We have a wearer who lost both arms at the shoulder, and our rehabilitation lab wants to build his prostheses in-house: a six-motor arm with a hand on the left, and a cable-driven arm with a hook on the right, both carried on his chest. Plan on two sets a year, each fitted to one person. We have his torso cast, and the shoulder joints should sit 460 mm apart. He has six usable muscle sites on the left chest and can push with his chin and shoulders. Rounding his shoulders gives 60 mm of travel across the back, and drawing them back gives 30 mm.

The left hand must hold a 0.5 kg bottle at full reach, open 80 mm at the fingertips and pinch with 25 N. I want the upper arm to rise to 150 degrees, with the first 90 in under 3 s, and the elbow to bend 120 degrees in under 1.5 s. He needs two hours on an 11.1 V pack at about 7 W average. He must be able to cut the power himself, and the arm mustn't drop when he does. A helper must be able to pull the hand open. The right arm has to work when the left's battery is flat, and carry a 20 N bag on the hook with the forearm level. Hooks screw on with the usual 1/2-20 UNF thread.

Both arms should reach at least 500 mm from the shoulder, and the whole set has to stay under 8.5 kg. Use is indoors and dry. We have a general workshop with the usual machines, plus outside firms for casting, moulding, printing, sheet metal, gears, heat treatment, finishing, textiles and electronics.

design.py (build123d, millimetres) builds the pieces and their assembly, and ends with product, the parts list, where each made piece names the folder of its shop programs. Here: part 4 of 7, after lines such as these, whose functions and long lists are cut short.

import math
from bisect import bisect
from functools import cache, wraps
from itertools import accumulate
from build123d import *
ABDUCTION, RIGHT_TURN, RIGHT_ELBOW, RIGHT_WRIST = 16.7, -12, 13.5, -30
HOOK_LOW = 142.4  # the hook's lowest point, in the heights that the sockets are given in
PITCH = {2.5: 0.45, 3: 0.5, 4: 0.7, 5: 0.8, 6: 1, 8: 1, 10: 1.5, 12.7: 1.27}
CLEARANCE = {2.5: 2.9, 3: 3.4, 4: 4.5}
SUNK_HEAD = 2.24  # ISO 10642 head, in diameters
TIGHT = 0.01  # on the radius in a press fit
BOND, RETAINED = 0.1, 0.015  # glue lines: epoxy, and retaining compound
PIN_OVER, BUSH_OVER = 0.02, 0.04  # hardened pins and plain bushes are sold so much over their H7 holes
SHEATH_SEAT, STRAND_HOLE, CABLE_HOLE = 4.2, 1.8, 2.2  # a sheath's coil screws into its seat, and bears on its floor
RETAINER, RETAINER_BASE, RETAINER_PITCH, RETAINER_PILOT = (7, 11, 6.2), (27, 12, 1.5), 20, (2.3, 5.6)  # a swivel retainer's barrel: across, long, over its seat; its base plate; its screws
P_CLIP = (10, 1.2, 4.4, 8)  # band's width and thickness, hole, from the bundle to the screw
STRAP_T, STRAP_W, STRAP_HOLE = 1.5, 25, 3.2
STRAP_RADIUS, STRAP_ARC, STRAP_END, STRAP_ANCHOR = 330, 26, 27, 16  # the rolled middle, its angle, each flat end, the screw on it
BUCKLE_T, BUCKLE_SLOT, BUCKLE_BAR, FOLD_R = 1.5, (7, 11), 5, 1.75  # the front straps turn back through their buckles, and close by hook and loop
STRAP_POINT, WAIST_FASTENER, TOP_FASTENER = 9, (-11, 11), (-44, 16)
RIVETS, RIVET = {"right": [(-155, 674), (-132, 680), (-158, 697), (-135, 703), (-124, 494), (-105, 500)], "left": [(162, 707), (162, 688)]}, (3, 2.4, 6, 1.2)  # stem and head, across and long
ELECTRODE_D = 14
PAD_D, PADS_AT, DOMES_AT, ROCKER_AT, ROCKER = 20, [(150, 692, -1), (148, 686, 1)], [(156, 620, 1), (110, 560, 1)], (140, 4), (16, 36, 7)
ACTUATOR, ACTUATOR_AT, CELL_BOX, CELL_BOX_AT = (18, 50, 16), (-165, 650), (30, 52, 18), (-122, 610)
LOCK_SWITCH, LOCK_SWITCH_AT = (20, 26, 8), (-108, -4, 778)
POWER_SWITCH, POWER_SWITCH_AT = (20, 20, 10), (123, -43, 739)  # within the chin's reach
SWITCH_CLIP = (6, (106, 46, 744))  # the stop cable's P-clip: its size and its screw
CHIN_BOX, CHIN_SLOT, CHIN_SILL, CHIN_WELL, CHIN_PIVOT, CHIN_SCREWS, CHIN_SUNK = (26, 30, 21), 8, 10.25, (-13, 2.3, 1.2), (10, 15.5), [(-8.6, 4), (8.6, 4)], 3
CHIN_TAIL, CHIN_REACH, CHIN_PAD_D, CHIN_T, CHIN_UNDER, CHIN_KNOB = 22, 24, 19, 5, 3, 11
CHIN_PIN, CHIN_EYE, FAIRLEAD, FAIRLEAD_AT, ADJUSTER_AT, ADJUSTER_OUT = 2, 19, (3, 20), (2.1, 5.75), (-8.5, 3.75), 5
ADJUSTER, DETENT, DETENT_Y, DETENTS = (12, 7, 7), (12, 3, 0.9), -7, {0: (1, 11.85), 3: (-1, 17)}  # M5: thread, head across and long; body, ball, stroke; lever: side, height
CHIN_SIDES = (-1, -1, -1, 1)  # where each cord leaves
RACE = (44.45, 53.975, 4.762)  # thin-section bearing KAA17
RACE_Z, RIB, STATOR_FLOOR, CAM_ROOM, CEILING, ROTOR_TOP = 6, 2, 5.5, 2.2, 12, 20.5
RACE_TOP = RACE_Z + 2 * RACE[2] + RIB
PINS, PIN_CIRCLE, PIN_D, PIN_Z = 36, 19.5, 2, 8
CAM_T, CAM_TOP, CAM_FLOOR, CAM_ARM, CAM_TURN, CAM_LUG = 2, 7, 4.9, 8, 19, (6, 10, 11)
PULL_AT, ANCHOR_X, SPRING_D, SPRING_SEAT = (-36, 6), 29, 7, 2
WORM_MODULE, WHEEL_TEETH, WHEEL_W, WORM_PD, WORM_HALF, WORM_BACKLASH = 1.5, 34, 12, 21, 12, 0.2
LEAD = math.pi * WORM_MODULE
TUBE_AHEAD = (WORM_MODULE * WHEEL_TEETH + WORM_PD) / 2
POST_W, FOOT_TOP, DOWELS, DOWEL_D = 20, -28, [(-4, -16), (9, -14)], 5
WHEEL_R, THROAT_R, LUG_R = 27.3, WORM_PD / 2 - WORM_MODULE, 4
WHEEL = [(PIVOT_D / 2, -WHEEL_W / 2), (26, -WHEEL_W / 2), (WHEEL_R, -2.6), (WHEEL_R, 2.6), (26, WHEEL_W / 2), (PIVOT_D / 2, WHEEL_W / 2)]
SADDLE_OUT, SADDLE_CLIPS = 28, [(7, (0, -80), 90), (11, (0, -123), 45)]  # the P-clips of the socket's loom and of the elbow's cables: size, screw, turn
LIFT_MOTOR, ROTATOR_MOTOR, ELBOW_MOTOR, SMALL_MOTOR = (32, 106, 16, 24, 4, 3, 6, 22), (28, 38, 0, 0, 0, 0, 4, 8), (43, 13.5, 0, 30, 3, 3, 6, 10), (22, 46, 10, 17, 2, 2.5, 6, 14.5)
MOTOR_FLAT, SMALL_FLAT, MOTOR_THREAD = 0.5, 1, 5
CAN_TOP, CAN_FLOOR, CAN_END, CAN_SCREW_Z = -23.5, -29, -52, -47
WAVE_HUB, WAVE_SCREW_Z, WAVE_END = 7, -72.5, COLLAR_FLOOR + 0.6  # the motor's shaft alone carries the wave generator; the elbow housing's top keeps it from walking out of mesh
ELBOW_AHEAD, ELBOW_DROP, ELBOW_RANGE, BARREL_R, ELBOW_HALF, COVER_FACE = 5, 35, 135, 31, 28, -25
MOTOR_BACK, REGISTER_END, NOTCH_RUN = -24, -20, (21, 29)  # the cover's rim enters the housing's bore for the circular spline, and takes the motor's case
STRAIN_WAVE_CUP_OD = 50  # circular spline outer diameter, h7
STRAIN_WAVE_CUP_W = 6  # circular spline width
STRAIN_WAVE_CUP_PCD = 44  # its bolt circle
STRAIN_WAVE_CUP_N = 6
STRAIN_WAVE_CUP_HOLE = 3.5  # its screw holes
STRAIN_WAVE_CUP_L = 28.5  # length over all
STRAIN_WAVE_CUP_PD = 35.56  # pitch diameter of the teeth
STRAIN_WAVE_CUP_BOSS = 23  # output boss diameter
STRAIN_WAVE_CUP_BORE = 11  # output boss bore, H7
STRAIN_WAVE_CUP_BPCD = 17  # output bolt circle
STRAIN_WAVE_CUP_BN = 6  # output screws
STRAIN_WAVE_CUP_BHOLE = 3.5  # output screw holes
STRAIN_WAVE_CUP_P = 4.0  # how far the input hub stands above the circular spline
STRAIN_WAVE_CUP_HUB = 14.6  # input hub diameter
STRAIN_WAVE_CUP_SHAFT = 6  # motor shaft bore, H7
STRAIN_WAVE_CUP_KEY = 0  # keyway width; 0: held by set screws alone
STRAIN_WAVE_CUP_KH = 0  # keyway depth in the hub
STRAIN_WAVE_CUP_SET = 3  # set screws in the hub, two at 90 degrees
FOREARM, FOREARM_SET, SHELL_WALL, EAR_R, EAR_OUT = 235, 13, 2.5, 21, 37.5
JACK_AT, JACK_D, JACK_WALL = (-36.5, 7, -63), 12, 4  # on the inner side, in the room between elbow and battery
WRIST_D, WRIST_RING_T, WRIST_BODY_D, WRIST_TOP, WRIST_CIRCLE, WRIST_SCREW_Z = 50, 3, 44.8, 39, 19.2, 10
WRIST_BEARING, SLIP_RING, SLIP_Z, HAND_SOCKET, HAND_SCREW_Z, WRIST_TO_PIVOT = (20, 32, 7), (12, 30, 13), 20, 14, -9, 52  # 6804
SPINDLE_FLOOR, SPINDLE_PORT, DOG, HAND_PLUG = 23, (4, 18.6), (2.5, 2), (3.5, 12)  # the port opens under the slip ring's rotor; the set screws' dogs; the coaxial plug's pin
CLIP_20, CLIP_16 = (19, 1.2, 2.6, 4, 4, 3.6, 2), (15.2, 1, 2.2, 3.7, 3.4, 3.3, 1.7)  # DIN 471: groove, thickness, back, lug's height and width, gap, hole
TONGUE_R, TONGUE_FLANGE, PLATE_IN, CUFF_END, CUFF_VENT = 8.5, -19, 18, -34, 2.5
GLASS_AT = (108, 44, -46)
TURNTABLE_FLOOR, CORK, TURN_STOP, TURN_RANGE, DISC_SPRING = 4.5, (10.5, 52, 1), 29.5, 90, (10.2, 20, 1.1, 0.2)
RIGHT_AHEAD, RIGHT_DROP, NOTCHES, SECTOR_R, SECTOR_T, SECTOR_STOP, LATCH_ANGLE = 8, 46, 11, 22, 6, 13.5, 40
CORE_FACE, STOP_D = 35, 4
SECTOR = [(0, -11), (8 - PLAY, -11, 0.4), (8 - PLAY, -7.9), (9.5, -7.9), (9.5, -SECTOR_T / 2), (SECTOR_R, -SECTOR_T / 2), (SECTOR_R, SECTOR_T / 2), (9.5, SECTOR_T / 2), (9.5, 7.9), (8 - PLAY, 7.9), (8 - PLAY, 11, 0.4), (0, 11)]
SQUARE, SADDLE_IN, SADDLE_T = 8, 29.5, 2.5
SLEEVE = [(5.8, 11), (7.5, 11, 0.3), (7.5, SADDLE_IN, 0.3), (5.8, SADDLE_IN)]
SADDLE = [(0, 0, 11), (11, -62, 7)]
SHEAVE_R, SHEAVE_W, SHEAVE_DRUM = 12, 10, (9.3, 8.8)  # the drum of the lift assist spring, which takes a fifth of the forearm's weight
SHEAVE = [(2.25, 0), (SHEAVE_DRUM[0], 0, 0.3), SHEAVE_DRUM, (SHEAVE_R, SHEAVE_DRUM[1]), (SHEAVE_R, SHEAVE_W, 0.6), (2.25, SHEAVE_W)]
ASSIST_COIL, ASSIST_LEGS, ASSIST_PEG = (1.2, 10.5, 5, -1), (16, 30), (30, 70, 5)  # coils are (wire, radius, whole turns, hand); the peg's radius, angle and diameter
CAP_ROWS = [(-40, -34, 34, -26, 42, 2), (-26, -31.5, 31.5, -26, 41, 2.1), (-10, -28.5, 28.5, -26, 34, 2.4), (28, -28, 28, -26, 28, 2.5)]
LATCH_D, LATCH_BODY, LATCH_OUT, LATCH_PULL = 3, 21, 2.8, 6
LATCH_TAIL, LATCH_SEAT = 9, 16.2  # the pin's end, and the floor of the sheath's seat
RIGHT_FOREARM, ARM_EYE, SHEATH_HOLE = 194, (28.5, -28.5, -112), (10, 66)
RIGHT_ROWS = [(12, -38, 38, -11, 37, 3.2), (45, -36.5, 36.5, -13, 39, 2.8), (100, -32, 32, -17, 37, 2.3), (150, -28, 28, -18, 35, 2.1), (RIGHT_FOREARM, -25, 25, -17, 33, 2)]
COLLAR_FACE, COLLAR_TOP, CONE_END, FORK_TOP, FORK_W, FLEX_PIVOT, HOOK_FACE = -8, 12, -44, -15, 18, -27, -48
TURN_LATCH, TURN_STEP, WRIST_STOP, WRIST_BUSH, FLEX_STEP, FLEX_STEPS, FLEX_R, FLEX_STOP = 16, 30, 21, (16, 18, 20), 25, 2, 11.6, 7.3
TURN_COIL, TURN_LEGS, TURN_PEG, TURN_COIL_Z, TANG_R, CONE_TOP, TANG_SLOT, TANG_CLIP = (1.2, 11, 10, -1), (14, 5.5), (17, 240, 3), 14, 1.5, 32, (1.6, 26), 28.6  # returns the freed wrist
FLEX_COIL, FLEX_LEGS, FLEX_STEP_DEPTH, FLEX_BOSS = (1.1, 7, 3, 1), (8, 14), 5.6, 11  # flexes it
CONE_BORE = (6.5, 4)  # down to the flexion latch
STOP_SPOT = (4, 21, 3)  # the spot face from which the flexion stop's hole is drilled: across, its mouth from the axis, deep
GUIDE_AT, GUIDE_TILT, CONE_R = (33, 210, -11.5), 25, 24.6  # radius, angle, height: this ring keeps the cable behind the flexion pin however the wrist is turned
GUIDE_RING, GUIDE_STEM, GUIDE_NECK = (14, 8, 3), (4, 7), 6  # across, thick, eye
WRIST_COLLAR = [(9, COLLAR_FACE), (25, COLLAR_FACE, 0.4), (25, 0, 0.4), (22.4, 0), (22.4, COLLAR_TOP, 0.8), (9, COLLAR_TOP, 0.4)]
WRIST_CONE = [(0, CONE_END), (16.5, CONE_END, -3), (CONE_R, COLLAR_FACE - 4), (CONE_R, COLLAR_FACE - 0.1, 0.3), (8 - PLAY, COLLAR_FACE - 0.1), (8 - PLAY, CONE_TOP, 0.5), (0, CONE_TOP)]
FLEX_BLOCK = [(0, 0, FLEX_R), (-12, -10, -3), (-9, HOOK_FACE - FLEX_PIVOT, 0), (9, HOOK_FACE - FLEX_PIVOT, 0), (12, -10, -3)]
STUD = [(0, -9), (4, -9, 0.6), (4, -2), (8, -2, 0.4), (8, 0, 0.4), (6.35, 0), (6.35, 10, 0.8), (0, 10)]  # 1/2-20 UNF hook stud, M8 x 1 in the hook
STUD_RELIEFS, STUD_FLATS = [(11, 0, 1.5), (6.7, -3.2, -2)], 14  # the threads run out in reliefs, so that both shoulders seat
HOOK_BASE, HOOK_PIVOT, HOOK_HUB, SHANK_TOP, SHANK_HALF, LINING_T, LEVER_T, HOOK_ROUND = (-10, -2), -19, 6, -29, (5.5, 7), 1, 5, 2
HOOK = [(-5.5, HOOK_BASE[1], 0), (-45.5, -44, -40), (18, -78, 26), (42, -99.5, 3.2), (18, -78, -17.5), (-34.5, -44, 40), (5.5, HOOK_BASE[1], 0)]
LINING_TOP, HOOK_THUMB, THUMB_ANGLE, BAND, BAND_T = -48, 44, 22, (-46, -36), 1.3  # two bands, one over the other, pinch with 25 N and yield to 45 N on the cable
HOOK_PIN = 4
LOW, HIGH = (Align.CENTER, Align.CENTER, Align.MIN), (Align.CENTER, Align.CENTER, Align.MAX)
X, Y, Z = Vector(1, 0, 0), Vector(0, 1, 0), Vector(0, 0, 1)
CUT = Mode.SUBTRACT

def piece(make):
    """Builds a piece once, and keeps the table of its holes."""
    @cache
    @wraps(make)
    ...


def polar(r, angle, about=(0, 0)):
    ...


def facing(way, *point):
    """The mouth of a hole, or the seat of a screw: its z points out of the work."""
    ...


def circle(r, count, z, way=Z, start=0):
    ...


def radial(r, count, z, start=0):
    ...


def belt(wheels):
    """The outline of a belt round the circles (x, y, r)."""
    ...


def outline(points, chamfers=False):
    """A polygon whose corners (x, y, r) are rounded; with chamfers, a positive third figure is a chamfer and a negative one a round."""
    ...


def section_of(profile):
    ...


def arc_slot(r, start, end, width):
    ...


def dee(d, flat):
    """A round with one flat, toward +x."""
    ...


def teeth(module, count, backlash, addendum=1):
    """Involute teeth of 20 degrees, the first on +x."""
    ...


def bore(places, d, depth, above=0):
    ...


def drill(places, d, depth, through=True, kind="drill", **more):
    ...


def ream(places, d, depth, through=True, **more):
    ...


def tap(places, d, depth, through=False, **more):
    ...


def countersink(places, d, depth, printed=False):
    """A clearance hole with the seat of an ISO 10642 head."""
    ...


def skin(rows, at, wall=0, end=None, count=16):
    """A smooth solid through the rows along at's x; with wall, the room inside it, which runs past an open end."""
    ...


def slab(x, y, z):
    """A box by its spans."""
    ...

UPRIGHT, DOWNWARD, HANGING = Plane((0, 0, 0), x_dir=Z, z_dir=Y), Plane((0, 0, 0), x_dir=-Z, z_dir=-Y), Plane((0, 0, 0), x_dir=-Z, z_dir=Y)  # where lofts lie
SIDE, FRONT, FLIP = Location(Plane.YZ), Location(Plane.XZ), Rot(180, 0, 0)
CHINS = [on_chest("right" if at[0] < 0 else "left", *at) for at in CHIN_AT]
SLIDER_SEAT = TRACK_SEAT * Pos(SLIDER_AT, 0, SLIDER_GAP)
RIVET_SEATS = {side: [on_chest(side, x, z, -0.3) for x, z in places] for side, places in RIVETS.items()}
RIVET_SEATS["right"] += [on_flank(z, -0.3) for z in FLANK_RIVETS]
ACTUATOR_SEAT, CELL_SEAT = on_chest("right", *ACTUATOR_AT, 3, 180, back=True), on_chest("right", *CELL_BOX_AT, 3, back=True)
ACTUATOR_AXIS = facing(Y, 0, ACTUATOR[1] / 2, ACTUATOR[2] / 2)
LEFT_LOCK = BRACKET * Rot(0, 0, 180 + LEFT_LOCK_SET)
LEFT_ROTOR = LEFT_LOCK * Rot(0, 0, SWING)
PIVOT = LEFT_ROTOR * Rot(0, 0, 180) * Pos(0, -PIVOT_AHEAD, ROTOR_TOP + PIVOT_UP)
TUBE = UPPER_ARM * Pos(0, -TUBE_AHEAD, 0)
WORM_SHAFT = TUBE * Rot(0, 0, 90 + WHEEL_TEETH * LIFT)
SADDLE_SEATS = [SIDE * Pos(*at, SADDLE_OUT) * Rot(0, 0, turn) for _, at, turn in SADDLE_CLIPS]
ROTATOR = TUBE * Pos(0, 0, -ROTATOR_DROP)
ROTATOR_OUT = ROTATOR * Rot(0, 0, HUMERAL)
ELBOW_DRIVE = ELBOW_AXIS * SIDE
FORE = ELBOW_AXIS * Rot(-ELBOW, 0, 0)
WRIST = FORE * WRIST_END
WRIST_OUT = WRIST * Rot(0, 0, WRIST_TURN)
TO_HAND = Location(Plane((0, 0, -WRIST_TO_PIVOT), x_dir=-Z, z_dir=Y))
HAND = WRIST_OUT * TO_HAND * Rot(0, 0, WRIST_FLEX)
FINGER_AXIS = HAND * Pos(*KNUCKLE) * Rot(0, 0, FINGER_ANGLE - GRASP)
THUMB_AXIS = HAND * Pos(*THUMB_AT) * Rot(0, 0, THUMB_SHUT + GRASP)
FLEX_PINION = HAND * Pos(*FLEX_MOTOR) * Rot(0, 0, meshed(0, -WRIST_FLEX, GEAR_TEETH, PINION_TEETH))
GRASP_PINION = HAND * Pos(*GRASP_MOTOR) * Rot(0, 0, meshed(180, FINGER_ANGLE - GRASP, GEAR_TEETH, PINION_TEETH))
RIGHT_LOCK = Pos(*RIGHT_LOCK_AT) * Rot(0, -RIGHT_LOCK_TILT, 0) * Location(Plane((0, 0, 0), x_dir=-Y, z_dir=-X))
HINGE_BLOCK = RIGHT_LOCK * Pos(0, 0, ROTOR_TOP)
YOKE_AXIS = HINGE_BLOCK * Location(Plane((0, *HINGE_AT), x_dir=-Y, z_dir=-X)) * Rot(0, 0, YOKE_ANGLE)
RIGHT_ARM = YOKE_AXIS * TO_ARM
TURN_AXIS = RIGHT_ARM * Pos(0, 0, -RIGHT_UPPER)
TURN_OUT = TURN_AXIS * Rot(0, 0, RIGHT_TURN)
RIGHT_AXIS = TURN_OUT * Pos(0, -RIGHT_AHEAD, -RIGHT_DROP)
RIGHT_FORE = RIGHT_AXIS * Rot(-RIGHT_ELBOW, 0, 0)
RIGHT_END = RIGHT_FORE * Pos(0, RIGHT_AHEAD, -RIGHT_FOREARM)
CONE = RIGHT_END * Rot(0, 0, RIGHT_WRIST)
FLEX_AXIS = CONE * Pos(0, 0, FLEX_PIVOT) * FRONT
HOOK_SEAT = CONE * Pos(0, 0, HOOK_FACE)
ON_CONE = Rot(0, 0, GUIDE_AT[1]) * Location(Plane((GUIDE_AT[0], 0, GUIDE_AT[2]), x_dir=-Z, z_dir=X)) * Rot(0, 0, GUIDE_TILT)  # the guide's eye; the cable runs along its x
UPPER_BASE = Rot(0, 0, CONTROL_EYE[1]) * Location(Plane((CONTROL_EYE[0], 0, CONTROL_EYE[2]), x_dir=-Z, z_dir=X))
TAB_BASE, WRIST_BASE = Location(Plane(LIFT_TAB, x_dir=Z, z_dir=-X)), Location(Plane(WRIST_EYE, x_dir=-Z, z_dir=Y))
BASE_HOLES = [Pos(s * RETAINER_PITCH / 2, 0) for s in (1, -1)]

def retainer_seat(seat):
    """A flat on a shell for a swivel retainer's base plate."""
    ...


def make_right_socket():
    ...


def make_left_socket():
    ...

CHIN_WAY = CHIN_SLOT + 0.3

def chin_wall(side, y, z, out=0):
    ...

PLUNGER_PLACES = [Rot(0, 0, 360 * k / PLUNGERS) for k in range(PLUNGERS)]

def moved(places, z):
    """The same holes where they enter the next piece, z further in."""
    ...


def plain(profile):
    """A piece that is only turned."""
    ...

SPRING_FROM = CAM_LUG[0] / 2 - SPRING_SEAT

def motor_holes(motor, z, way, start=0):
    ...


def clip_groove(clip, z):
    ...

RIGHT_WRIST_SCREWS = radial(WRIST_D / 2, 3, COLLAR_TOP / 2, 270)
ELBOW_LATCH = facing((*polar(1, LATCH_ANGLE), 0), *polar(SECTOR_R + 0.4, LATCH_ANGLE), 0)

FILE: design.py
@piece
def make_lock_sector():
    with BuildPart() as sector:
        revolve(section_of(SECTOR), Axis.Z)
        with BuildSketch():
            with PolarLocations(SECTOR_R, NOTCHES, LATCH_ANGLE, ELBOW_RANGE * NOTCHES / (NOTCHES - 1)):
                SlotOverall(7.4, LATCH_D + 0.1)
            add(arc_slot(SECTOR_STOP, 90, 90 + ELBOW_RANGE, STOP_D + 0.1))
            Rectangle(SQUARE + 0.05, SQUARE + 0.05)
        extrude(amount=12, both=True, mode=CUT)
    return sector.part


@piece
def make_elbow_axle():
    half = SADDLE_IN + SADDLE_T - 0.2
    with BuildPart() as axle:
        Box(SQUARE, SQUARE, 2 * half)
        tap([facing(s * Z, 0, 0, s * half) for s in (1, -1)], 4, 9)
    return axle.part


@piece
def make_axle_sleeve():
    return plain(SLEEVE)


@piece
def make_saddle_strap():
    with BuildPart() as strap:
        with BuildSketch():
            add(belt(SADDLE))
            Rectangle(SQUARE + 0.15, SQUARE + 0.15, mode=CUT)
        extrude(amount=SADDLE_T)
    return strap.part


@piece
def make_elbow_sheave():
    return plain(SHEAVE)


def coil_pitch(coil):
    return coil[0] + 0.1


def wound(coil, start, end):
    """The degrees of a coil between the angles at which its wire comes and goes."""
    return 360 * coil[2] + (end - start) * coil[3] % 360


def past_peg(coil, peg):
    """The angle between a peg and the place where the leg that bears on it leaves the coil."""
    return math.degrees(math.acos((coil[1] + (coil[0] + peg[2]) / 2) / peg[0]))


def onto_face(coil, leg, away):
    """The slope of a leg whose tip bears on a face so far from the coil's axis."""
    reach = coil[1] + coil[0] / 2
    return math.degrees(math.asin(away / math.hypot(reach, leg)) - math.atan2(reach, leg))


def torsion_spring(coil, degrees, legs, tang=0):
    """Its coil starts on +x and climbs z; the second leg may turn inward through so many degrees, as a tang."""
    wire, r, _, hand = coil
    top, last = coil_pitch(coil) * degrees / 360, Rot(0, 0, hand * degrees)
    bend = [(*polar(TANG_R, hand * tang * t, (r - TANG_R, 0)), top) for t in (0, 0.5, 1)]
    with BuildPart() as spring:
        revolve(section_of([(r + s * 0.52 * wire, z, -0.4 * wire) for s, z in ((-1, -0.52 * wire), (1, -0.52 * wire), (1, top + 0.52 * wire), (-1, top + 0.52 * wire))]), Axis.Z)
        with Locations(facing(-hand * Y, r, 0, 0)):
            Cylinder(wire / 2, legs[0], align=LOW)
        with BuildLine(mode=Mode.PRIVATE) as leg:
            if tang:
                ThreePointArc(*bend)
            Line(bend[2], (*polar(legs[1], hand * (90 + tang), bend[2]), top))
        add(last * Solid.sweep(Face(Wire.make_circle(wire / 2, Plane(bend[0], z_dir=Y))), leg.wire()))
    return spring.part


ASSIST_START = 270 - onto_face(ASSIST_COIL, ASSIST_LEGS[0], RIGHT_ROWS[0][0])
ASSIST_WOUND = wound(ASSIST_COIL, ASSIST_START, ASSIST_PEG[1] + RIGHT_ELBOW + past_peg(ASSIST_COIL, ASSIST_PEG))


@piece
def make_assist_spring():
    return torsion_spring(ASSIST_COIL, ASSIST_WOUND, ASSIST_LEGS)


@piece
def make_elbow_cap():
    end = (26, "dome")
    with BuildPart() as cap:
        add(skin(CAP_ROWS, HANGING, 0, end, 20))
        with Locations(SIDE * Pos(*polar(*ASSIST_PEG[:2]))):
            Cylinder(ASSIST_PEG[2] / 2, SADDLE_IN + SADDLE_T + SHEAVE_W, align=LOW)
        add(skin(CAP_ROWS, HANGING, 1.8, end, 20), mode=CUT)
        with Locations(SIDE):
            Cylinder(8, 80, mode=CUT)
        bore([SIDE * ELBOW_LATCH * Pos(0, 0, 40)], 6, 25)
    return cap.part


@piece
def make_right_forearm():
    with BuildPart() as room:
        add(skin(RIGHT_ROWS, HANGING, SHELL_WALL))
        add([slab(sorted((s * (SADDLE_IN - 2), s * 45)), (-6, 22), (-73, 0)) for s in (1, -1)], mode=CUT)  # the straps are bonded in here
        add(slab((-45, 45), (-45, 45), (-RIGHT_FOREARM - 5, 11 - RIGHT_FOREARM)), mode=CUT)
    with BuildPart() as shell:
        add(skin(RIGHT_ROWS, HANGING))
        for seat in (TAB_BASE, WRIST_BASE):
            retainer_seat(seat)
        add(room.part, mode=CUT)
        bore([facing((1, -0.6, 1), 29, -4, -SHEATH_HOLE[1])], SHEATH_HOLE[0], 12, above=12)
        with Locations(SIDE):
            Cylinder(30, 2 * (SADDLE_IN + SADDLE_T + BOND), mode=CUT)
        with Locations(Rot(ELBOW_RANGE, 0, 0) * Pos(0, RIGHT_AHEAD, 20)):  # room for the upper arm at full flexion
            Cylinder(37, 80, align=LOW, mode=CUT)
        for x in (SADDLE_IN - BOND, -SADDLE_IN - SADDLE_T - BOND):
            extrude(Plane.YZ.offset(x) * belt([(0, 0, 11 + BOND), (11, -62, 7 + BOND), (11, 0, 7 + BOND)]), SADDLE_T + 2 * BOND, mode=CUT)
        bore([facing(-Z, 0, RIGHT_AHEAD, -RIGHT_FOREARM)], 45, COLLAR_TOP + 0.5)
        countersink([Pos(0, RIGHT_AHEAD, -RIGHT_FOREARM) * p for p in RIGHT_WRIST_SCREWS], 3, 4, printed=True)
    return shell.part


# ---- Right wrist and hook
TURN_LATCH_AT, FLEX_LATCH_AT = Pos(0, TURN_LATCH, COLLAR_FACE), Pos(0, 0, FORK_TOP)
TANG_TURN = 90 + math.degrees(math.asin(TANG_R / (TURN_COIL[1] - TANG_R)))  # so that it points at the axis
TURN_START = TURN_PEG[1] - past_peg(TURN_COIL, TURN_PEG)
TURN_WOUND = wound(TURN_COIL, TURN_START, RIGHT_WRIST + 90 + TANG_TURN)
FLEX_WOUND = wound(FLEX_COIL, 270, 90 - onto_face(FLEX_COIL, FLEX_LEGS[1], FORK_TOP - FLEX_PIVOT))


@piece
def make_rotation_spring():
    return torsion_spring(TURN_COIL, TURN_WOUND, TURN_LEGS, TANG_TURN)


@piece
def make_flexion_spring():
    return torsion_spring(FLEX_COIL, FLEX_WOUND, FLEX_LEGS)


@piece
def make_wrist_collar():
    with BuildPart() as collar:
        revolve(section_of(WRIST_COLLAR), Axis.Z)
        tap([TURN_LATCH_AT * FLIP], 6, COLLAR_TOP - COLLAR_FACE, through=True)
        tap(moved(RIGHT_WRIST_SCREWS, (WRIST_D - WRIST_BODY_D) / 2), 3, 4.2)
        ream([Pos(*polar(*TURN_PEG[:2]), COLLAR_TOP)], TURN_PEG[2], 4, through=False)
        extrude(Plane.XY.offset(COLLAR_FACE) * arc_slot(WRIST_STOP, -90 - TURN_RANGE, -90 + TURN_RANGE, PIN_D + 0.1), 2.8, mode=CUT)
    return collar.part


@piece
def make_wrist_cone():
    top = COLLAR_FACE - 0.1
    with BuildPart() as cone:
        revolve(section_of(WRIST_CONE), Axis.Z)
        for z in (COLLAR_TOP, TANG_CLIP):
            revolve(clip_groove(CLIP_16, z), Axis.Z, mode=CUT)
        add(slab((-10, 0), (-TANG_SLOT[0] / 2, TANG_SLOT[0] / 2), (TANG_SLOT[1], CONE_TOP)), mode=CUT)
        add(slab((-30, 30), (-FORK_W / 2 - 0.1, FORK_W / 2 + 0.1), (CONE_END - 1, FORK_TOP)), mode=CUT)
        ream([Pos(0, -WRIST_STOP, top)], PIN_D, 5.5, through=False)
        drill([Pos(*polar(TURN_LATCH, 90 + a), top) for a in range(-TURN_RANGE, TURN_RANGE + 1, TURN_STEP)], LATCH_D + 0.1, 3.5, through=False)
        bore([Pos(0, 0, CONE_TOP)], CONE_BORE[0], CONE_TOP - CONE_BORE[1])
        tap([FLEX_LATCH_AT * FLIP], 6, 19, through=True)
        ream([facing(-Y, 0, -21.5, FLEX_PIVOT)], 5, 43)
        spot = [facing(Y, -FLEX_STOP, STOP_SPOT[1], FLEX_PIVOT)]
        drill(spot, STOP_SPOT[0], STOP_SPOT[2], through=False)
        ream(moved(spot, STOP_SPOT[2]), PIN_D, STOP_SPOT[1] - STOP_SPOT[2] - FORK_W / 2)
        ream(moved([ON_CONE], GUIDE_AT[0] - CONE_R), GUIDE_STEM[0], GUIDE_STEM[1] + 0.5, through=False)
    return cone.part


GUIDE_FOOTING = CONE_R - GUIDE_AT[0]
CABLE_GUIDE = [(0, GUIDE_FOOTING - GUIDE_STEM[1]), (GUIDE_STEM[0] / 2 + TIGHT, GUIDE_FOOTING - GUIDE_STEM[1], 0.4), (GUIDE_STEM[0] / 2 + TIGHT, GUIDE_FOOTING), (GUIDE_NECK / 2, GUIDE_FOOTING),
               (GUIDE_NECK / 2, -GUIDE_RING[0] / 2), *((GUIDE_RING[0] / 2, s * GUIDE_RING[0] / 2, -3.5) for s in (-1, 1)), (0, GUIDE_RING[0] / 2)]


@piece
def make_cable_guide():
    across, thick, eye_d = GUIDE_RING
    with BuildPart() as guide:
        revolve(section_of(CABLE_GUIDE), Axis.Z)
        Box(thick, 2 * across, 4 * across, mode=Mode.INTERSECT)
        drill([facing(X, thick / 2, 0, 0)], eye_d, thick)
        with BuildSketch():  # both mouths are fully rounded
            Rectangle(thick, (eye_d + thick) / 2, align=(Align.CENTER, Align.MIN))
            with Locations((0, (eye_d + thick) / 2)):
                Circle(thick / 2, mode=CUT)
        revolve(axis=Axis.X, mode=CUT)
    return guide.part


@piece
def make_flexion_block():
    with BuildPart() as block:
        extrude(belt(FLEX_BLOCK), FORK_W / 2, both=True)
        extrude(Plane.XY.offset(-FORK_W / 2) * arc_slot(FLEX_STOP, 180 - FLEX_STEP * FLEX_STEPS, 180, PIN_D + 0.1), 3, mode=CUT)
        with BuildSketch(Plane.XY.offset(FORK_W / 2)):  # the spring's room; its first leg lies on the ledge
            with Locations((0, -FLEX_COIL[1] - FLEX_COIL[0] / 2)):
                Rectangle(30, 30, align=(Align.CENTER, Align.MIN))
            Circle(FLEX_BOSS / 2, mode=CUT)
        extrude(amount=-FLEX_STEP_DEPTH, mode=CUT)
        ream([Pos(0, 0, FORK_W / 2)], 5.05, FORK_W)
        drill([facing((*polar(1, a), 0), *polar(FLEX_R, a), 0) for a in (90 - FLEX_STEP * k for k in range(FLEX_STEPS + 1))], LATCH_D + 0.1, 2.8, through=False)
        tap([facing(-Y, 0, HOOK_FACE - FLEX_PIVOT, 0)], 12.7, 12)  # 1/2-20 UNF
    return block.part


@piece
def make_hook_stud():
    with BuildPart() as stud:
        revolve(section_of(STUD), Axis.Z)
        for d, start, end in STUD_RELIEFS:
            revolve(section_of([(d / 2, start), (d, start), (d, end), (d / 2, end)]), Axis.Z, mode=CUT)
        Box(STUD_FLATS, 20, 30, mode=Mode.INTERSECT)
    return stud.part


def hook_finger(side):
    """The curved finger and its shank, on that side of the gripping plane."""
    with BuildPart() as finger:
        extrude(belt(HOOK).moved(Location(Plane.XZ.offset(-side * LINING_T))), SHANK_HALF[1] - LINING_T, dir=side * Y)
        fillet([e for e in finger.edges().group_by(Axis.Y)[-1 if side > 0 else 0] if e.center().Z < HOOK_BASE[1] - 1], HOOK_ROUND)
    return finger.part


@piece
def make_fixed_finger():
    wide, half = SHANK_HALF
    with BuildPart() as finger:
        add(hook_finger(1))
        fork = [(2, HOOK_BASE[1]), (-half, HOOK_BASE[1]), (-half, HOOK_PIVOT - half, half - 0.7), (LINING_T, HOOK_PIVOT - half, 1.6), (LINING_T, SHANK_TOP - 2), (2, SHANK_TOP - 2)]
        extrude(Plane.YZ * outline(fork), wide, both=True)
        with BuildSketch(Plane.XZ):
            SlotArc(Edge.make_line((0, HOOK_BASE[0] - LEVER_T / 2), (0, SHANK_TOP + LEVER_T / 2)), LEVER_T + 0.1)
        extrude(amount=10, both=True, mode=CUT)
        tap([Pos(0, 0, HOOK_BASE[1])], 8, 8.5)
        ream([facing(X, wide, 0, HOOK_PIVOT)], HOOK_PIN, wide - LEVER_T / 2)
        tap([facing(-X, -wide, 0, HOOK_PIVOT)], 3, wide - LEVER_T / 2, through=True)
    return finger.part


THUMB_EYE = polar(HOOK_THUMB, 180 + THUMB_ANGLE, (0, HOOK_PIVOT))


@piece
def make_moving_finger():
    wide, half = SHANK_HALF
    with BuildPart() as finger:
        add(hook_finger(-1))
        neck = [(-LEVER_T / 2, SHANK_TOP + 2), (-wide - 1, SHANK_TOP - 9), (-30, SHANK_TOP - 9), (-30, -130), (60, -130), (60, SHANK_TOP - 9), (wide + 1, SHANK_TOP - 9), (LEVER_T / 2, SHANK_TOP + 2)]
        extrude(Plane.XZ * outline(neck), 10, both=True, mode=Mode.INTERSECT)
        lever = [(0, HOOK_PIVOT, HOOK_HUB), (-HOOK_HUB - 3.1, HOOK_PIVOT - 0.2, -3), (*THUMB_EYE, 3), (-half - 2.1, SHANK_TOP - 1.6, -2.1), (-half, SHANK_TOP - 3, 0), (-LINING_T, SHANK_TOP - 3, 0), (2.1 - LINING_T, SHANK_TOP + 1.9, -2.1)]
        extrude(Plane.YZ * belt(lever), LEVER_T / 2, both=True)
        ream([facing(X, LEVER_T / 2, 0, HOOK_PIVOT)], HOOK_PIN, LEVER_T)
        drill([facing(X, LEVER_T / 2, *THUMB_EYE)], 2.5, LEVER_T)
    return finger.part


@piece
def make_hook_lining():
    with BuildPart() as lining:
        with BuildSketch():
            add(belt(HOOK))
            with Locations((0, LINING_TOP / 2)):
                Rectangle(40, -LINING_TOP, mode=CUT)
        extrude(amount=LINING_T)
    return lining.part


# ---- Bought parts
@cache
def tube(inside, outside, length):
    with BuildPart() as part:
        Cylinder(outside / 2, length, align=LOW)
        Hole(inside / 2)
    return part.part


def named(part, name):
    part.label = name
    return part


@cache
def screw(standard, d, length):
    shank = [(0, -length), (d / 2, -length, 0.12 * d)]
    head = {"ISO4762": [(d / 2, 0), ({3: 2.75, 4: 3.5}.get(d, 0), 0), ({3: 2.75, 4: 3.5}.get(d, 0), d, 0.3), (0, d)],
            "ISO7380": [(d / 2, 0), (0.95 * d, 0), (0.95 * d, 0.1 * d), (0.75 * d, 0.38 * d), (0.4 * d, 0.55 * d), (0, 0.55 * d)],
            "ISO10642": [(d / 2, (1 - SUNK_HEAD) * d / 2), (SUNK_HEAD * d / 2, 0), (0, 0)],
            "ISO4026": [(d / 2, 0, 0.1 * d), (0, 0)],
            "TAPPING": [(d / 2, 0), (0.95 * d, 0), (0.95 * d, 0.83 * d, -0.4 * d), (0, 0.83 * d)]}[standard]
    if standard == "TAPPING":
        shank = [(0, -length), (0.1 * d, -length), (d / 2, 0.8 * d - length)]
    with BuildPart() as part:
        revolve(section_of(shank + head), Axis.Z)
        with BuildSketch(Plane.XY.offset(head[-1][1])):
            RegularPolygon(d * {"ISO4762": 0.39, "ISO4026": 0.25}.get(standard, 0.31), 6, major_radius=False)
        extrude(amount=-0.4 * d, mode=CUT)
    return named(part.part, f"{standard} {'M' * (standard != 'TAPPING')}{d}x{length}")


def dog_screw():
    with BuildPart() as part:
        add(screw("ISO4026", 4, 6))
        with Locations((0, 0, -6)):
            Cylinder(DOG[0] / 2, DOG[1], align=HIGH)
    return named(part.part, "")


@cache
def dowel(d, length):
    r = (d + PIN_OVER) / 2
    return named(plain([(0, 0), (r, 0, 0.1 * d), (r, length, 0.1 * d), (0, length)]), f"hardened stainless dowel pin {d} x {length}, {PIN_OVER} oversize")


def bush(size):
    return tube(size[0], size[1] + BUSH_OVER, size[2])


def disc_spring(size):
    inside, outside, thickness, cone = size
    return plain([(inside / 2, cone), (outside / 2, 0), (outside / 2, thickness), (inside / 2, thickness + cone)])


def power_switch():
    with BuildPart() as switch:
        add(box_unit(POWER_SWITCH))
        with Locations((0, 0, POWER_SWITCH[2])):
            add(plain([(0, 0), (4, 0), (4, 3), (9, 3), (9, 7, -3), (0, 7)]))
    return switch.part


def charging_socket():
    r = JACK_D / 2
    return plain([(0, -18), (3.2, -18), (3.2, -14), (r, -14), (r, 0), (6.9, 0), (6.9, 2, 0.5), (2.85, 2), (2.85, -8), (1.25, -8), (1.25, 0.5, -1), (0, 0.5)])


@cache
def lock_nut():
    with BuildPart() as nut:
        with BuildSketch():
            RegularPolygon(8, 6, major_radius=False)
        extrude(amount=11.4)
        revolve(section_of([(5, 0), (8, 0), (9.7, 1), (9.7, 7.4), (8, 8.4), (7.5, 8.4), (7.5, 11.4, -1.1), (5, 11.4)]), Axis.Z, mode=Mode.INTERSECT)
    return named(nut.part, "ISO7040 M10")


def worm_wheel():
    """Each gap follows the worm's thread round the throat."""
    root, half, lap = WORM_MODULE * (WHEEL_TEETH / 2 - 1.25), 180 / WHEEL_TEETH, 50
    with BuildSketch() as gap:
        Polygon(polar(root - 1, -half), polar(WHEEL_R + 0.5, -half), polar(WHEEL_R + 0.5, half), polar(root - 1, half), align=None)
        Circle(TUBE_AHEAD - THROAT_R + 0.1, mode=Mode.INTERSECT)
        add(Rot(0, 0, half) * teeth(WORM_MODULE, WHEEL_TEETH, WORM_BACKLASH, 1.2), mode=CUT)
    axis = Axis((TUBE_AHEAD, 0, 0), Y)
    path = Edge.make_helix(LEAD, LEAD * lap / 180, WORM_PD / 2).moved(Location(Plane(axis.position, x_dir=-X, z_dir=Y)))
    groove = Solid.sweep(gap.face(), Wire([path]), is_frenet=True).rotate(axis, -lap).translate(-Y * LEAD * lap / 360)
    with BuildPart() as wheel:
        revolve(section_of(WHEEL), Axis.Z)
        Torus(TUBE_AHEAD, THROAT_R, mode=CUT)
        add([Rot(0, 0, (2 * k + 1) * half) * groove for k in range(WHEEL_TEETH)], mode=CUT)
        bore([Pos(*p, WHEEL_W / 2) for p in DOWELS], DOWEL_D, WHEEL_W)
    return wheel.part


def inner_ring(size):
    return tube(size[0], size[0] + 0.32 * (size[1] - size[0]), size[2])


def outer_ring(size):
    return tube(size[0] + 0.32 * (size[1] - size[0]) + 0.5, size[1], size[2])


@cache
def circlip(clip):
    groove, thickness, back, lug, wide, gap, hole = clip
    inner, across = groove / 2, (gap + wide) / 2
    with BuildPart() as ring:
        with BuildSketch() as flat:
            with Locations((0, 0.2 * back)):
                Circle(inner + 0.8 * back)
            with Locations((-across, -0.6 * inner), (across, -0.6 * inner)):
                Rectangle(wide, inner + lug, align=(Align.CENTER, Align.MAX))
            Circle(inner + lug, mode=Mode.INTERSECT)
            Circle(inner, mode=CUT)
            Rectangle(gap, inner + 2 * lug, align=(Align.CENTER, Align.MAX), mode=CUT)
            fillet(flat.vertices(), 0.15 * back)
            with Locations(*((s * across, -math.sqrt((inner + lug - hole) ** 2 - across**2)) for s in (-1, 1))):
                Circle(hole / 2, mode=CUT)
        extrude(amount=thickness)
    return ring.part


@cache
def motor_case(motor):
    """z = 0 on its front face; the flat elbow motor is screwed on by its back."""
    d, length, pilot, _, count, thread, shaft, _ = motor
    with BuildPart() as case:
        revolve(section_of([(0, -length), (d / 2, -length, 0.5), (d / 2, 0, 0.3), (0, 0)]), Axis.Z)
        if pilot:
            Cylinder(pilot / 2 - 0.02, 2, align=LOW)
        if count:
            bore(motor_holes(motor, 0, Z) if pilot else motor_holes(motor, -length, -Z), thread, MOTOR_THREAD + 1)
        bore([Pos()], shaft + 0.06, 8, above=3)
    return case.part


@cache
def motor_shaft(motor, flat=MOTOR_FLAT):
    with BuildPart() as shaft:
        with Locations((0, 0, -7.9)):
            Cylinder(motor[6] / 2 - 0.005, 7.9 + motor[7], align=LOW)
        add(slab((motor[6] / 2 - flat, motor[6]), (-5, 5), (2.5 if motor[2] else 0.2, 30)), mode=CUT)
    return shaft.part


def holed(profile, places, d=CLEARANCE[3]):
    with BuildPart() as part:
        revolve(section_of(profile), Axis.Z)
        bore(places, d, 7)
    return part.part


def wave_generator(profile, motor):
    with BuildPart() as plug:
        revolve(section_of(profile), Axis.Z)
        extrude(Plane.XY.offset(CAN_FLOOR - motor[1]) * dee(motor[6], MOTOR_FLAT), -2 * motor[7], mode=CUT)
        bore(radial(WAVE_HUB, 1, WAVE_SCREW_Z), 3, WAVE_HUB)
    return plug.part


@cache
def box_unit(size, r=2):
    with BuildPart() as unit:
        with BuildSketch():
            RectangleRounded(*size[:2], r)
        extrude(amount=size[2])
        chamfer(unit.edges().group_by(Axis.Z)[-1], 0.8)
    return unit.part


@cache
def electrode():
    return plain([(0, 0), (ELECTRODE_D / 2, 0), (ELECTRODE_D / 2, 5, -2), (3.5, 5), (3, 7.5, -1), (0, 7.5)])


@cache
def dome_contact():
    with BuildPart() as contact:
        Cylinder(PAD_D / 2, 1.5, align=LOW)
        with Locations(*circle(5.5, 3, 1.5)):
            add(plain([(0, 0), (4, 0), (4, 3, -2.5), (0, 3)]))
    return contact.part


def lock_switch():
    with BuildPart() as switch:
        add(box_unit(LOCK_SWITCH))
        with BuildSketch(Plane.XZ.offset(-1)):
            with Locations((0, 14)):
                Rectangle(5, 14)
            with Locations((0, 24)):
                Circle(6)
        extrude(amount=2)
    return switch.part


CABLE_PULL = round(-PULL_AT[0] * math.radians(CAM_TURN), 1)


def actuator_body():
    with BuildPart() as body:
        add(box_unit(ACTUATOR))
        bore([ACTUATOR_AXIS], 7.1, 20 + CABLE_PULL)
    return body.part


def cap_rivet():
    stem, length, head, height = RIVET
    return plain([(0, -length), (stem / 2 + 0.04, -length, 0.3), (stem / 2 + 0.04, 0), (head / 2, 0), (head / 2, height, -1), (0, height)])


def waist_fastener():
    with BuildPart() as tape:
        with BuildSketch(Plane.XZ):
            with Locations((0, -STRAP_RADIUS)):
                Circle(STRAP_RADIUS + STRAP_T + 2 * FOLD_R)
                Circle(STRAP_RADIUS + STRAP_T, mode=CUT)
                Polygon((0, 0), *(polar(2 * STRAP_RADIUS, 90 - a) for a in WAIST_FASTENER[::-1]), align=None, mode=Mode.INTERSECT)
        extrude(amount=STRAP_W / 2, both=True)
    return tape.part


@cache
def thin_nut(d, across, height):
    with BuildPart() as nut:
        with BuildSketch():
            RegularPolygon(across / 2, 6, major_radius=False)
            Circle(d / 2, mode=CUT)
        extrude(amount=height)
    return nut.part


@cache
def retainer_base():
    with BuildPart() as base:
        with BuildSketch():
            RectangleRounded(*RETAINER_BASE[:2], 4)
            with Locations(*BASE_HOLES):
                Circle(STRAP_HOLE / 2, mode=CUT)
        extrude(amount=RETAINER_BASE[2])
        Cylinder(5, 2.6, align=LOW)
        revolve(section_of([(0, 0), (3.9, 0), (3.9, 0.9), (3.03, 0.9), (3.03, 3), (0, 3)]), Axis.Z, mode=CUT)
    return base.part


@cache
def retainer_swivel():
    """The sheath screws into its tail, and the cable leaves by a bell mouth toward +x."""
    r, half, height = RETAINER[0] / 2, RETAINER[1] / 2, RETAINER[2]
    with BuildPart() as swivel:
        revolve(section_of([(0, 0.15), (3.8, 0.15), (3.8, 0.85), (3, 0.85), (3, height), (0, height)]), Axis.Z)
        with Locations(facing(X, 0, 0, height)):
            Cylinder(r, 2 * half)
            add(plain([(0, -half), (SHEATH_SEAT / 2, -half), (SHEATH_SEAT / 2, 0), (CABLE_HOLE / 2, 0), (CABLE_HOLE / 2, 3, -6), (r - 0.3, half), (0, half)]), mode=CUT)
    return swivel.part


def in_clip(d):
    """From a P-clip's screw to the middle of its bundle, which runs along y."""
    return Pos(d / 2 + P_CLIP[3], 0, d / 2 + P_CLIP[1])


@cache
def p_clip(d):
    (wide, thick, hole, _), (x, _, z) = P_CLIP, in_clip(d).position
    with BuildPart() as clip:
        extrude(belt([(0, 0, wide / 2), (x, -wide / 2, 0), (x, wide / 2, 0)]), 2 * thick)
        with Locations(facing(Y, x, 0, z)):
            Cylinder(z, wide)
            Cylinder(d / 2, wide, mode=CUT)
        bore([Pos(0, 0, 2 * thick)], hole, 2 * thick)
    return clip.part


@cache
def cable_adjuster():
    (length, d, head), r = ADJUSTER, STRAND_HOLE / 2
    return plain([(r, -length), (2.5, -length, 0.5), (2.5, 0), (d / 2, 0), (d / 2, head, 0.5), (SHEATH_SEAT / 2, head), (SHEATH_SEAT / 2, 2), (r, 2)])


@cache
def detent_body():
    length, ball, _ = DETENT
    return plain([(ball / 2 + 0.03, 0), (2.5, 0, 0.4), (2.5, length, 0.5), (0, length), (0, ball), (ball / 2 + 0.03, ball)])


@cache
def latch_body():
    r, seat = LATCH_D / 2 + 0.03, SHEATH_SEAT / 2
    return plain([(r, 0), (3, 0, 0.5), (3, LATCH_BODY, 0.5), (seat, LATCH_BODY), (seat, LATCH_SEAT), (STRAND_HOLE / 2, LATCH_SEAT), (STRAND_HOLE / 2, LATCH_SEAT - 1), (r, LATCH_SEAT - 1),
                  (r, 7 + LATCH_PULL), (2.1, 7 + LATCH_PULL), (2.1, 5), (r, 5)])


@cache
def latch_pin():
    return plain([(0, -LATCH_OUT), (LATCH_D / 2, -LATCH_OUT, 0.4), (LATCH_D / 2, 5), (2.05, 5), (2.05, 7), (LATCH_D / 2, 7), (LATCH_D / 2, LATCH_TAIL, 0.3), (0, LATCH_TAIL)])


def hook_band(under):
    """Stretched over the shanks, and over so much rubber."""
    wide, half, r = SHANK_HALF[0] + under, SHANK_HALF[1] + under, HOOK_ROUND + under
    with BuildPart() as band:
        with BuildSketch(Plane.XY.offset(BAND[0])):
            RectangleRounded(2 * (wide + BAND_T), 2 * (half + BAND_T), r + BAND_T)
            RectangleRounded(2 * wide, 2 * half - 0.4, r, mode=CUT)
        extrude(amount=BAND[1] - BAND[0])
    return band.part


def make_strain_wave_cup_circular_spline():
    with BuildPart() as ring:
        Cylinder(STRAIN_WAVE_CUP_OD / 2, STRAIN_WAVE_CUP_W, align=(Align.CENTER, Align.CENTER, Align.MIN))
        chamfer(ring.edges().filter_by(GeomType.CIRCLE), 0.01 * STRAIN_WAVE_CUP_OD)
        Hole(0.501 * STRAIN_WAVE_CUP_PD)
        with PolarLocations(STRAIN_WAVE_CUP_PCD / 2, STRAIN_WAVE_CUP_N):
            Hole(STRAIN_WAVE_CUP_HOLE / 2)
    return ring.part


def make_strain_wave_cup_flexspline():
    r, t = 0.4965 * STRAIN_WAVE_CUP_PD, 0.012 * STRAIN_WAVE_CUP_PD  # outside radius and wall of the cup
    low, b = STRAIN_WAVE_CUP_P + STRAIN_WAVE_CUP_W - STRAIN_WAVE_CUP_L, STRAIN_WAVE_CUP_BOSS / 2
    with BuildPart() as cup:
        with BuildSketch(Plane.XZ):
            with BuildLine():
                Polyline((0, low), (b, low), (b, low + t / 2), (r - 4 * t, low + t / 2), (r - t / 2, low + 4 * t), (r - t / 2, -t), (r, 0), (r, STRAIN_WAVE_CUP_W),
                         (r - 1.5 * t, STRAIN_WAVE_CUP_W), (r - 1.5 * t, -t), (r - 1.5 * t, low + 4.5 * t), (r - 4.5 * t, low + 1.5 * t), (b, low + 1.5 * t), (b, low + 7 * t), (0, low + 7 * t), close=True)
            make_face()
        revolve(axis=Axis.Z)
        Hole(STRAIN_WAVE_CUP_BORE / 2)
        with PolarLocations(STRAIN_WAVE_CUP_BPCD / 2, STRAIN_WAVE_CUP_BN):
            Hole(STRAIN_WAVE_CUP_BHOLE / 2)
    return cup.part

def make_strain_wave_cup_wave_generator():
    ball, mid = 0.07 * STRAIN_WAVE_CUP_PD, 0.41 * STRAIN_WAVE_CUP_PD
    up = (Align.CENTER, Align.CENTER, Align.MAX)
    with BuildPart() as plug:
        with Locations((0, 0, STRAIN_WAVE_CUP_W - 0.3)):
            Cylinder(0.475 * STRAIN_WAVE_CUP_PD, STRAIN_WAVE_CUP_W - 0.3, align=up)
        with BuildSketch(Plane.XY.offset(STRAIN_WAVE_CUP_W)):  # gap between the races, where the balls show
            Circle(mid + 0.4 * ball)
            Circle(mid - 0.4 * ball, mode=Mode.SUBTRACT)
        extrude(amount=-STRAIN_WAVE_CUP_W / 2, mode=Mode.SUBTRACT)
        with Locations((0, 0, STRAIN_WAVE_CUP_W / 2)):
            with PolarLocations(mid, 23):
                Sphere(ball / 2)
        with Locations((0, 0, STRAIN_WAVE_CUP_W + STRAIN_WAVE_CUP_P)):
            Cylinder(STRAIN_WAVE_CUP_HUB / 2, STRAIN_WAVE_CUP_W + STRAIN_WAVE_CUP_P, align=up)
            Hole(STRAIN_WAVE_CUP_SHAFT / 2)
            if STRAIN_WAVE_CUP_KEY:
                with Locations((0, STRAIN_WAVE_CUP_SHAFT / 4 + STRAIN_WAVE_CUP_KH / 2, 0)):
                    Box(STRAIN_WAVE_CUP_KEY, STRAIN_WAVE_CUP_SHAFT / 2 + STRAIN_WAVE_CUP_KH, 3 * (STRAIN_WAVE_CUP_W + STRAIN_WAVE_CUP_P), mode=Mode.SUBTRACT)
        with Locations(Location((0, -STRAIN_WAVE_CUP_HUB / 4, STRAIN_WAVE_CUP_W + STRAIN_WAVE_CUP_P / 2), (90, 0, 0)), Location((STRAIN_WAVE_CUP_HUB / 4, 0, STRAIN_WAVE_CUP_W + STRAIN_WAVE_CUP_P / 2), (0, 90, 0))):
            Cylinder(STRAIN_WAVE_CUP_SET / 2, STRAIN_WAVE_CUP_HUB / 2, mode=Mode.SUBTRACT)
    return plug.part

# ---- Assembly
COPIES, STANDARD = {}, {}  # each copy's body and place; the pieces that carry a standard's name
LOCKS, ROTORS = {"left": LEFT_LOCK, "right": RIGHT_LOCK}, {"turntable": LEFT_ROTOR, "right rotor": RIGHT_LOCK}
ROTOR_PIECES = ("Lock rotor", "Swing rotor")
CAMS = {f"{side} cam": lock for side, lock in LOCKS.items()}
SLIDERS = {f"{side} plunger {k + 1}": lock * p for side, lock in LOCKS.items() for k, p in enumerate(PLUNGER_PLACES)}
CHIN_REST = math.degrees(math.asin((CHIN_PIVOT[1] - FAIRLEAD_AT[1] - (FAIRLEAD[0] + PIN_OVER) / 2) / math.hypot(CHIN_TAIL, CHIN_UNDER)) - math.atan2(CHIN_UNDER, CHIN_TAIL))  # its tail on the fairleads
LEVERS = {f"chin lever {k + 1}": seat * Pos(0, *CHIN_PIVOT) * Rot(CHIN_REST, 0, 0) for k, seat in enumerate(CHINS)}
ADJUSTERS = [seat * chin_wall(side, *ADJUSTER_AT, ADJUSTER_OUT) for seat, side in zip(CHINS, CHIN_SIDES)]
BALLS = {f"detent {k + 1}": CHINS[k] * facing(side * X, side * CHIN_WAY / 2, DETENT_Y, z) for k, (side, z) in DETENTS.items()}
BALL_OUT = (CHIN_WAY - CHIN_SLOT) / 2
SHAFTS = {"wrist": WRIST_OUT * TO_HAND, "fingers": FINGER_AXIS, "thumb": THUMB_AXIS}
DIGITS, PINIONS = {"fingers": FINGER_AXIS, "thumb": THUMB_AXIS}, {"flexion pinion": FLEX_PINION, "grasp pinion": GRASP_PINION}
MOTOR_SEAT = Pos(0, 0, -PLATE_IN) * FLIP
RACES = [Pos(0, 0, z) for z in (RACE_Z, RACE_TOP - RACE[2])]
WRIST_RACES = [Pos(0, 0, WRIST_RING_T + k * WRIST_BEARING[2]) for k in (0, 1)]
CORE, SECTOR_AXIS = RIGHT_AXIS * SIDE, RIGHT_FORE * SIDE
LATCH_BODIES = {"right elbow": CORE * ELBOW_LATCH, "right forearm": RIGHT_END * TURN_LATCH_AT, "wrist cone": CONE * FLEX_LATCH_AT}
LATCHES = dict(zip(("elbow latch", "rotation latch", "flexion latch"), LATCH_BODIES.values()))
SPRING_SEAT_AT = facing(X, SPRING_FROM, *PULL_AT)
ASSIST_SEAT = SECTOR_AXIS * Pos(0, 0, SADDLE_IN + SADDLE_T + 0.9) * Rot(0, 0, ASSIST_START)
TURN_SEAT, FLEX_SEAT = RIGHT_END * Pos(0, 0, TURN_COIL_Z) * Rot(0, 0, TURN_START), FLEX_AXIS * Pos(0, 0, FORK_W / 2 - FLEX_STEP_DEPTH + 0.75) * Rot(0, 0, 270)
HOOK_AXIS = HOOK_SEAT * facing(X, SHANK_HALF[0], 0, HOOK_PIVOT)
GLASS_SEAT = HAND * Pos(*GLASS_AT)
BASES = [RIGHT_ARM * UPPER_BASE, RIGHT_FORE * TAB_BASE, RIGHT_FORE * WRIST_BASE]
AIMS = [(base.inverse() * end).position for base, end in zip(BASES, (*moved(BASES[1::-1], -RETAINER[2]), CONE * ON_CONE))]  # each swivel turns to the far end of its bare cable
SWIVELS = {name: base * Rot(0, 0, math.degrees(math.atan2(aim.Y, aim.X))) for name, base, aim in zip(("upper retainer", "lift tab", "wrist retainer"), BASES, AIMS)}
CLIPS = [("frame", Pos(*SWITCH_CLIP[1])), *(("upper arm", TUBE * seat) for seat in SADDLE_SEATS)]
CLIP_SIZES = [SWITCH_CLIP[0], *(d for d, *_ in SADDLE_CLIPS)]
ELBOW_MOTOR_AT, ROTATOR_MOTOR_AT, WRIST_MOTOR_AT = Pos(0, 0, MOTOR_BACK + ELBOW_MOTOR[1]), Pos(0, 0, CAN_FLOOR - ROTATOR_MOTOR[1]) * FLIP, Pos(0, 0, WRIST_TOP)
WORLD, WORN = Pos(), Pos(0, 0, -HOOK_LOW)


def on(carriers, name, part, *places):
    """Copies of a piece at the places, on each carrier: a body and its frame, or a table of them."""
    new = [(body, frame * p) for body, frame in (carriers.items() if isinstance(carriers, dict) else [carriers]) for p in places or [WORLD]]
    COPIES.setdefault(name, []).extend(new)
    if part.label:
        STANDARD[name] = part.label
    return [WORN * place * part for _, place in new]


def pair(place):
    """A place on the +z side of a joint, and its like on the other."""
    return [place, Rot(0, 180, 0) * place]


def both_sides(inner, thickness):
    """Two like plates, not turned over, with their inner faces so far from the middle."""
    return [Pos(0, 0, inner), Pos(0, 0, -inner - thickness)]


def copies(name, part=None, parts=2):
    """The copies' names; with part, only that share of them."""
    names = [f"{name}-{k + 1}" for k in range(len(COPIES[name]))]
    return names if part is None else names[part * len(names) // parts:(part + 1) * len(names) // parts]


def place_of(copy):
    name, _, number = copy.rpartition("-")
    return COPIES[name][int(number) - 1][1]


def point(frame, *at, placed=WORN):
    return [round(v, 3) for v in (placed * frame * Pos(*at)).position]


def way(frame, along=Z):
    return [round(v, 6) + 0 for v in (frame * Pos(along)).position - frame.position]


def put(name, along=Z, travel=40, part=None, parts=2, also=None):
    """Steps that bring a piece's copies in, each from the given side of its own frame."""
    steps = {}
    for k, copy in enumerate(copies(name, part, parts)):
        steps.setdefault(tuple(way(place_of(copy), along)), []).extend([copy, *(copies(also, part, parts)[k:k + 1] if also else [])])
    return [{"put": names, "from": list(side), "travel": travel} for side, names in steps.items()]


def from_below(steps):
    """The same steps inside a socket: the pieces come up through its open end."""
    return [{"put": [copy], "path": [[v * step["travel"] for v in step["from"]], [-0.35 * place_of(copy).position.X, 0, -350]]} for step in steps for copy in step["put"]]


def group(name, steps, frame, along=Z, travel=80):
    """A unit that is built aside, and then brought in."""
    return [{"group": name, "steps": [{"put": steps[0]["put"]}, *steps[1:]]}, {"put": [f"@{name}"], "from": way(frame, along), "travel": travel}]


def joined(first, second, how, part=None, parts=2):
    """Each copy of the first piece with its share of the second's."""
    a, b = copies(first), copies(second, part, parts)
    return [[copy, b[k * len(b) // len(a)], how] for k, copy in enumerate(a)]


def joint(name, carrier, body, frame, along=Z, span=None, kind="hinge", **more):
    return {"name": name, "type": kind, "on": carrier, "moves": body, "at": point(frame, 0, 0, 0), "axis": way(frame, along), **({"range": list(span)} if span else {}), **more}


def stops(name, span, first, second):
    return [{"joint": name, "at": end, "between": [first, second]} for end in span]


def sprung(name, first, second, seat, coil, degrees, legs, tang=0):
    """A torsion spring between two bodies, from tip to tip."""
    _, r, _, hand = coil
    tip = polar(legs[1], hand * (90 + tang), polar(TANG_R, hand * tang, (r - TANG_R, 0)))
    return {"copy": f"{name}-1", "from": [first, point(seat, r, -hand * legs[0], 0)], "to": [second, point(seat * Rot(0, 0, hand * degrees), *tip, coil_pitch(coil) * degrees / 360)]}


def cable(d, finish, *stations):
    """Stations are (body, frame, point, direction)."""
    return {"d": d, "finish": finish, "through": [[body, point(frame, *at), way(frame, Vector(along).normalized())] for body, frame, at, along in stations]}


def made(name, material, finish, **more):
    return {name: {"folder": name.lower().replace(" ", "_"), "material": material, "finish": finish, **more}}


def bought(what, material, finish, **grams):
    """The parts of one bought unit: name=grams, or name=(grams, further words)."""
    return {name.replace("_", " "): {"bought": what, "material": material, "finish": finish, **({"grams": g[0], **g[1]} if isinstance(g, tuple) else {"grams": g})} for name, g in grams.items()}


def thread(male, d, pitch, start, end):
    return {"male": male, "d": d, "pitch": pitch, "from": [0, 0, start], "to": [0, 0, end]}


def motor_threads(motor):
    seats = motor_holes(motor, 0, Z) if motor[2] else motor_holes(motor, -motor[1], -Z)
    return {"threads": [{"male": False, "d": motor[5], "pitch": PITCH[motor[5]], "from": point(p, placed=WORLD), "to": point(p, 0, 0, -MOTOR_THREAD - 1, placed=WORLD)} for p in seats]}


if __name__ == "__main__":
    frame, post, upper, worm = ("frame", WORLD), ("turntable", PIVOT), ("upper arm", TUBE), ("worm", WORM_SHAFT)
    rotator, rotor_out, drive, fore_drive = ("upper arm", ROTATOR), ("rotator", ROTATOR_OUT), ("rotator", ELBOW_DRIVE), ("forearm", FORE * SIDE)
    fore, wrist_case, wrist, hand = ("forearm", FORE), ("forearm", WRIST), ("wrist", WRIST_OUT), ("hand", HAND)
    block, yoke, right_arm, table = ("right rotor", HINGE_BLOCK), ("right arm", YOKE_AXIS), ("right arm", RIGHT_ARM), ("right arm", TURN_AXIS)
    plate, core, sector, right_end = ("right elbow", TURN_OUT), ("right elbow", CORE), ("right forearm", SECTOR_AXIS), ("right forearm", RIGHT_END)
    right_fore, cone, hook, finger = ("right forearm", RIGHT_FORE), ("wrist cone", CONE), ("hook", HOOK_SEAT), ("hook finger", HOOK_SEAT)
    slider, rod = ("slider", SLIDER_SEAT), ("actuator rod", ACTUATOR_SEAT * ACTUATOR_AXIS)
    locks = [*LOCKS.values()]
    in_locks = lambda *places: [lock * p for lock in locks for p in places]
    assembly = Compound(children=[
        *on(frame, "Right socket", make_right_socket()),  # Right socket
        *on(frame, "Left socket", make_left_socket()),  # Left socket
        *on(frame, "Cap rivet", cap_rivet(), *RIVET_SEATS["right"], *RIVET_SEATS["left"]),  # Cap rivet
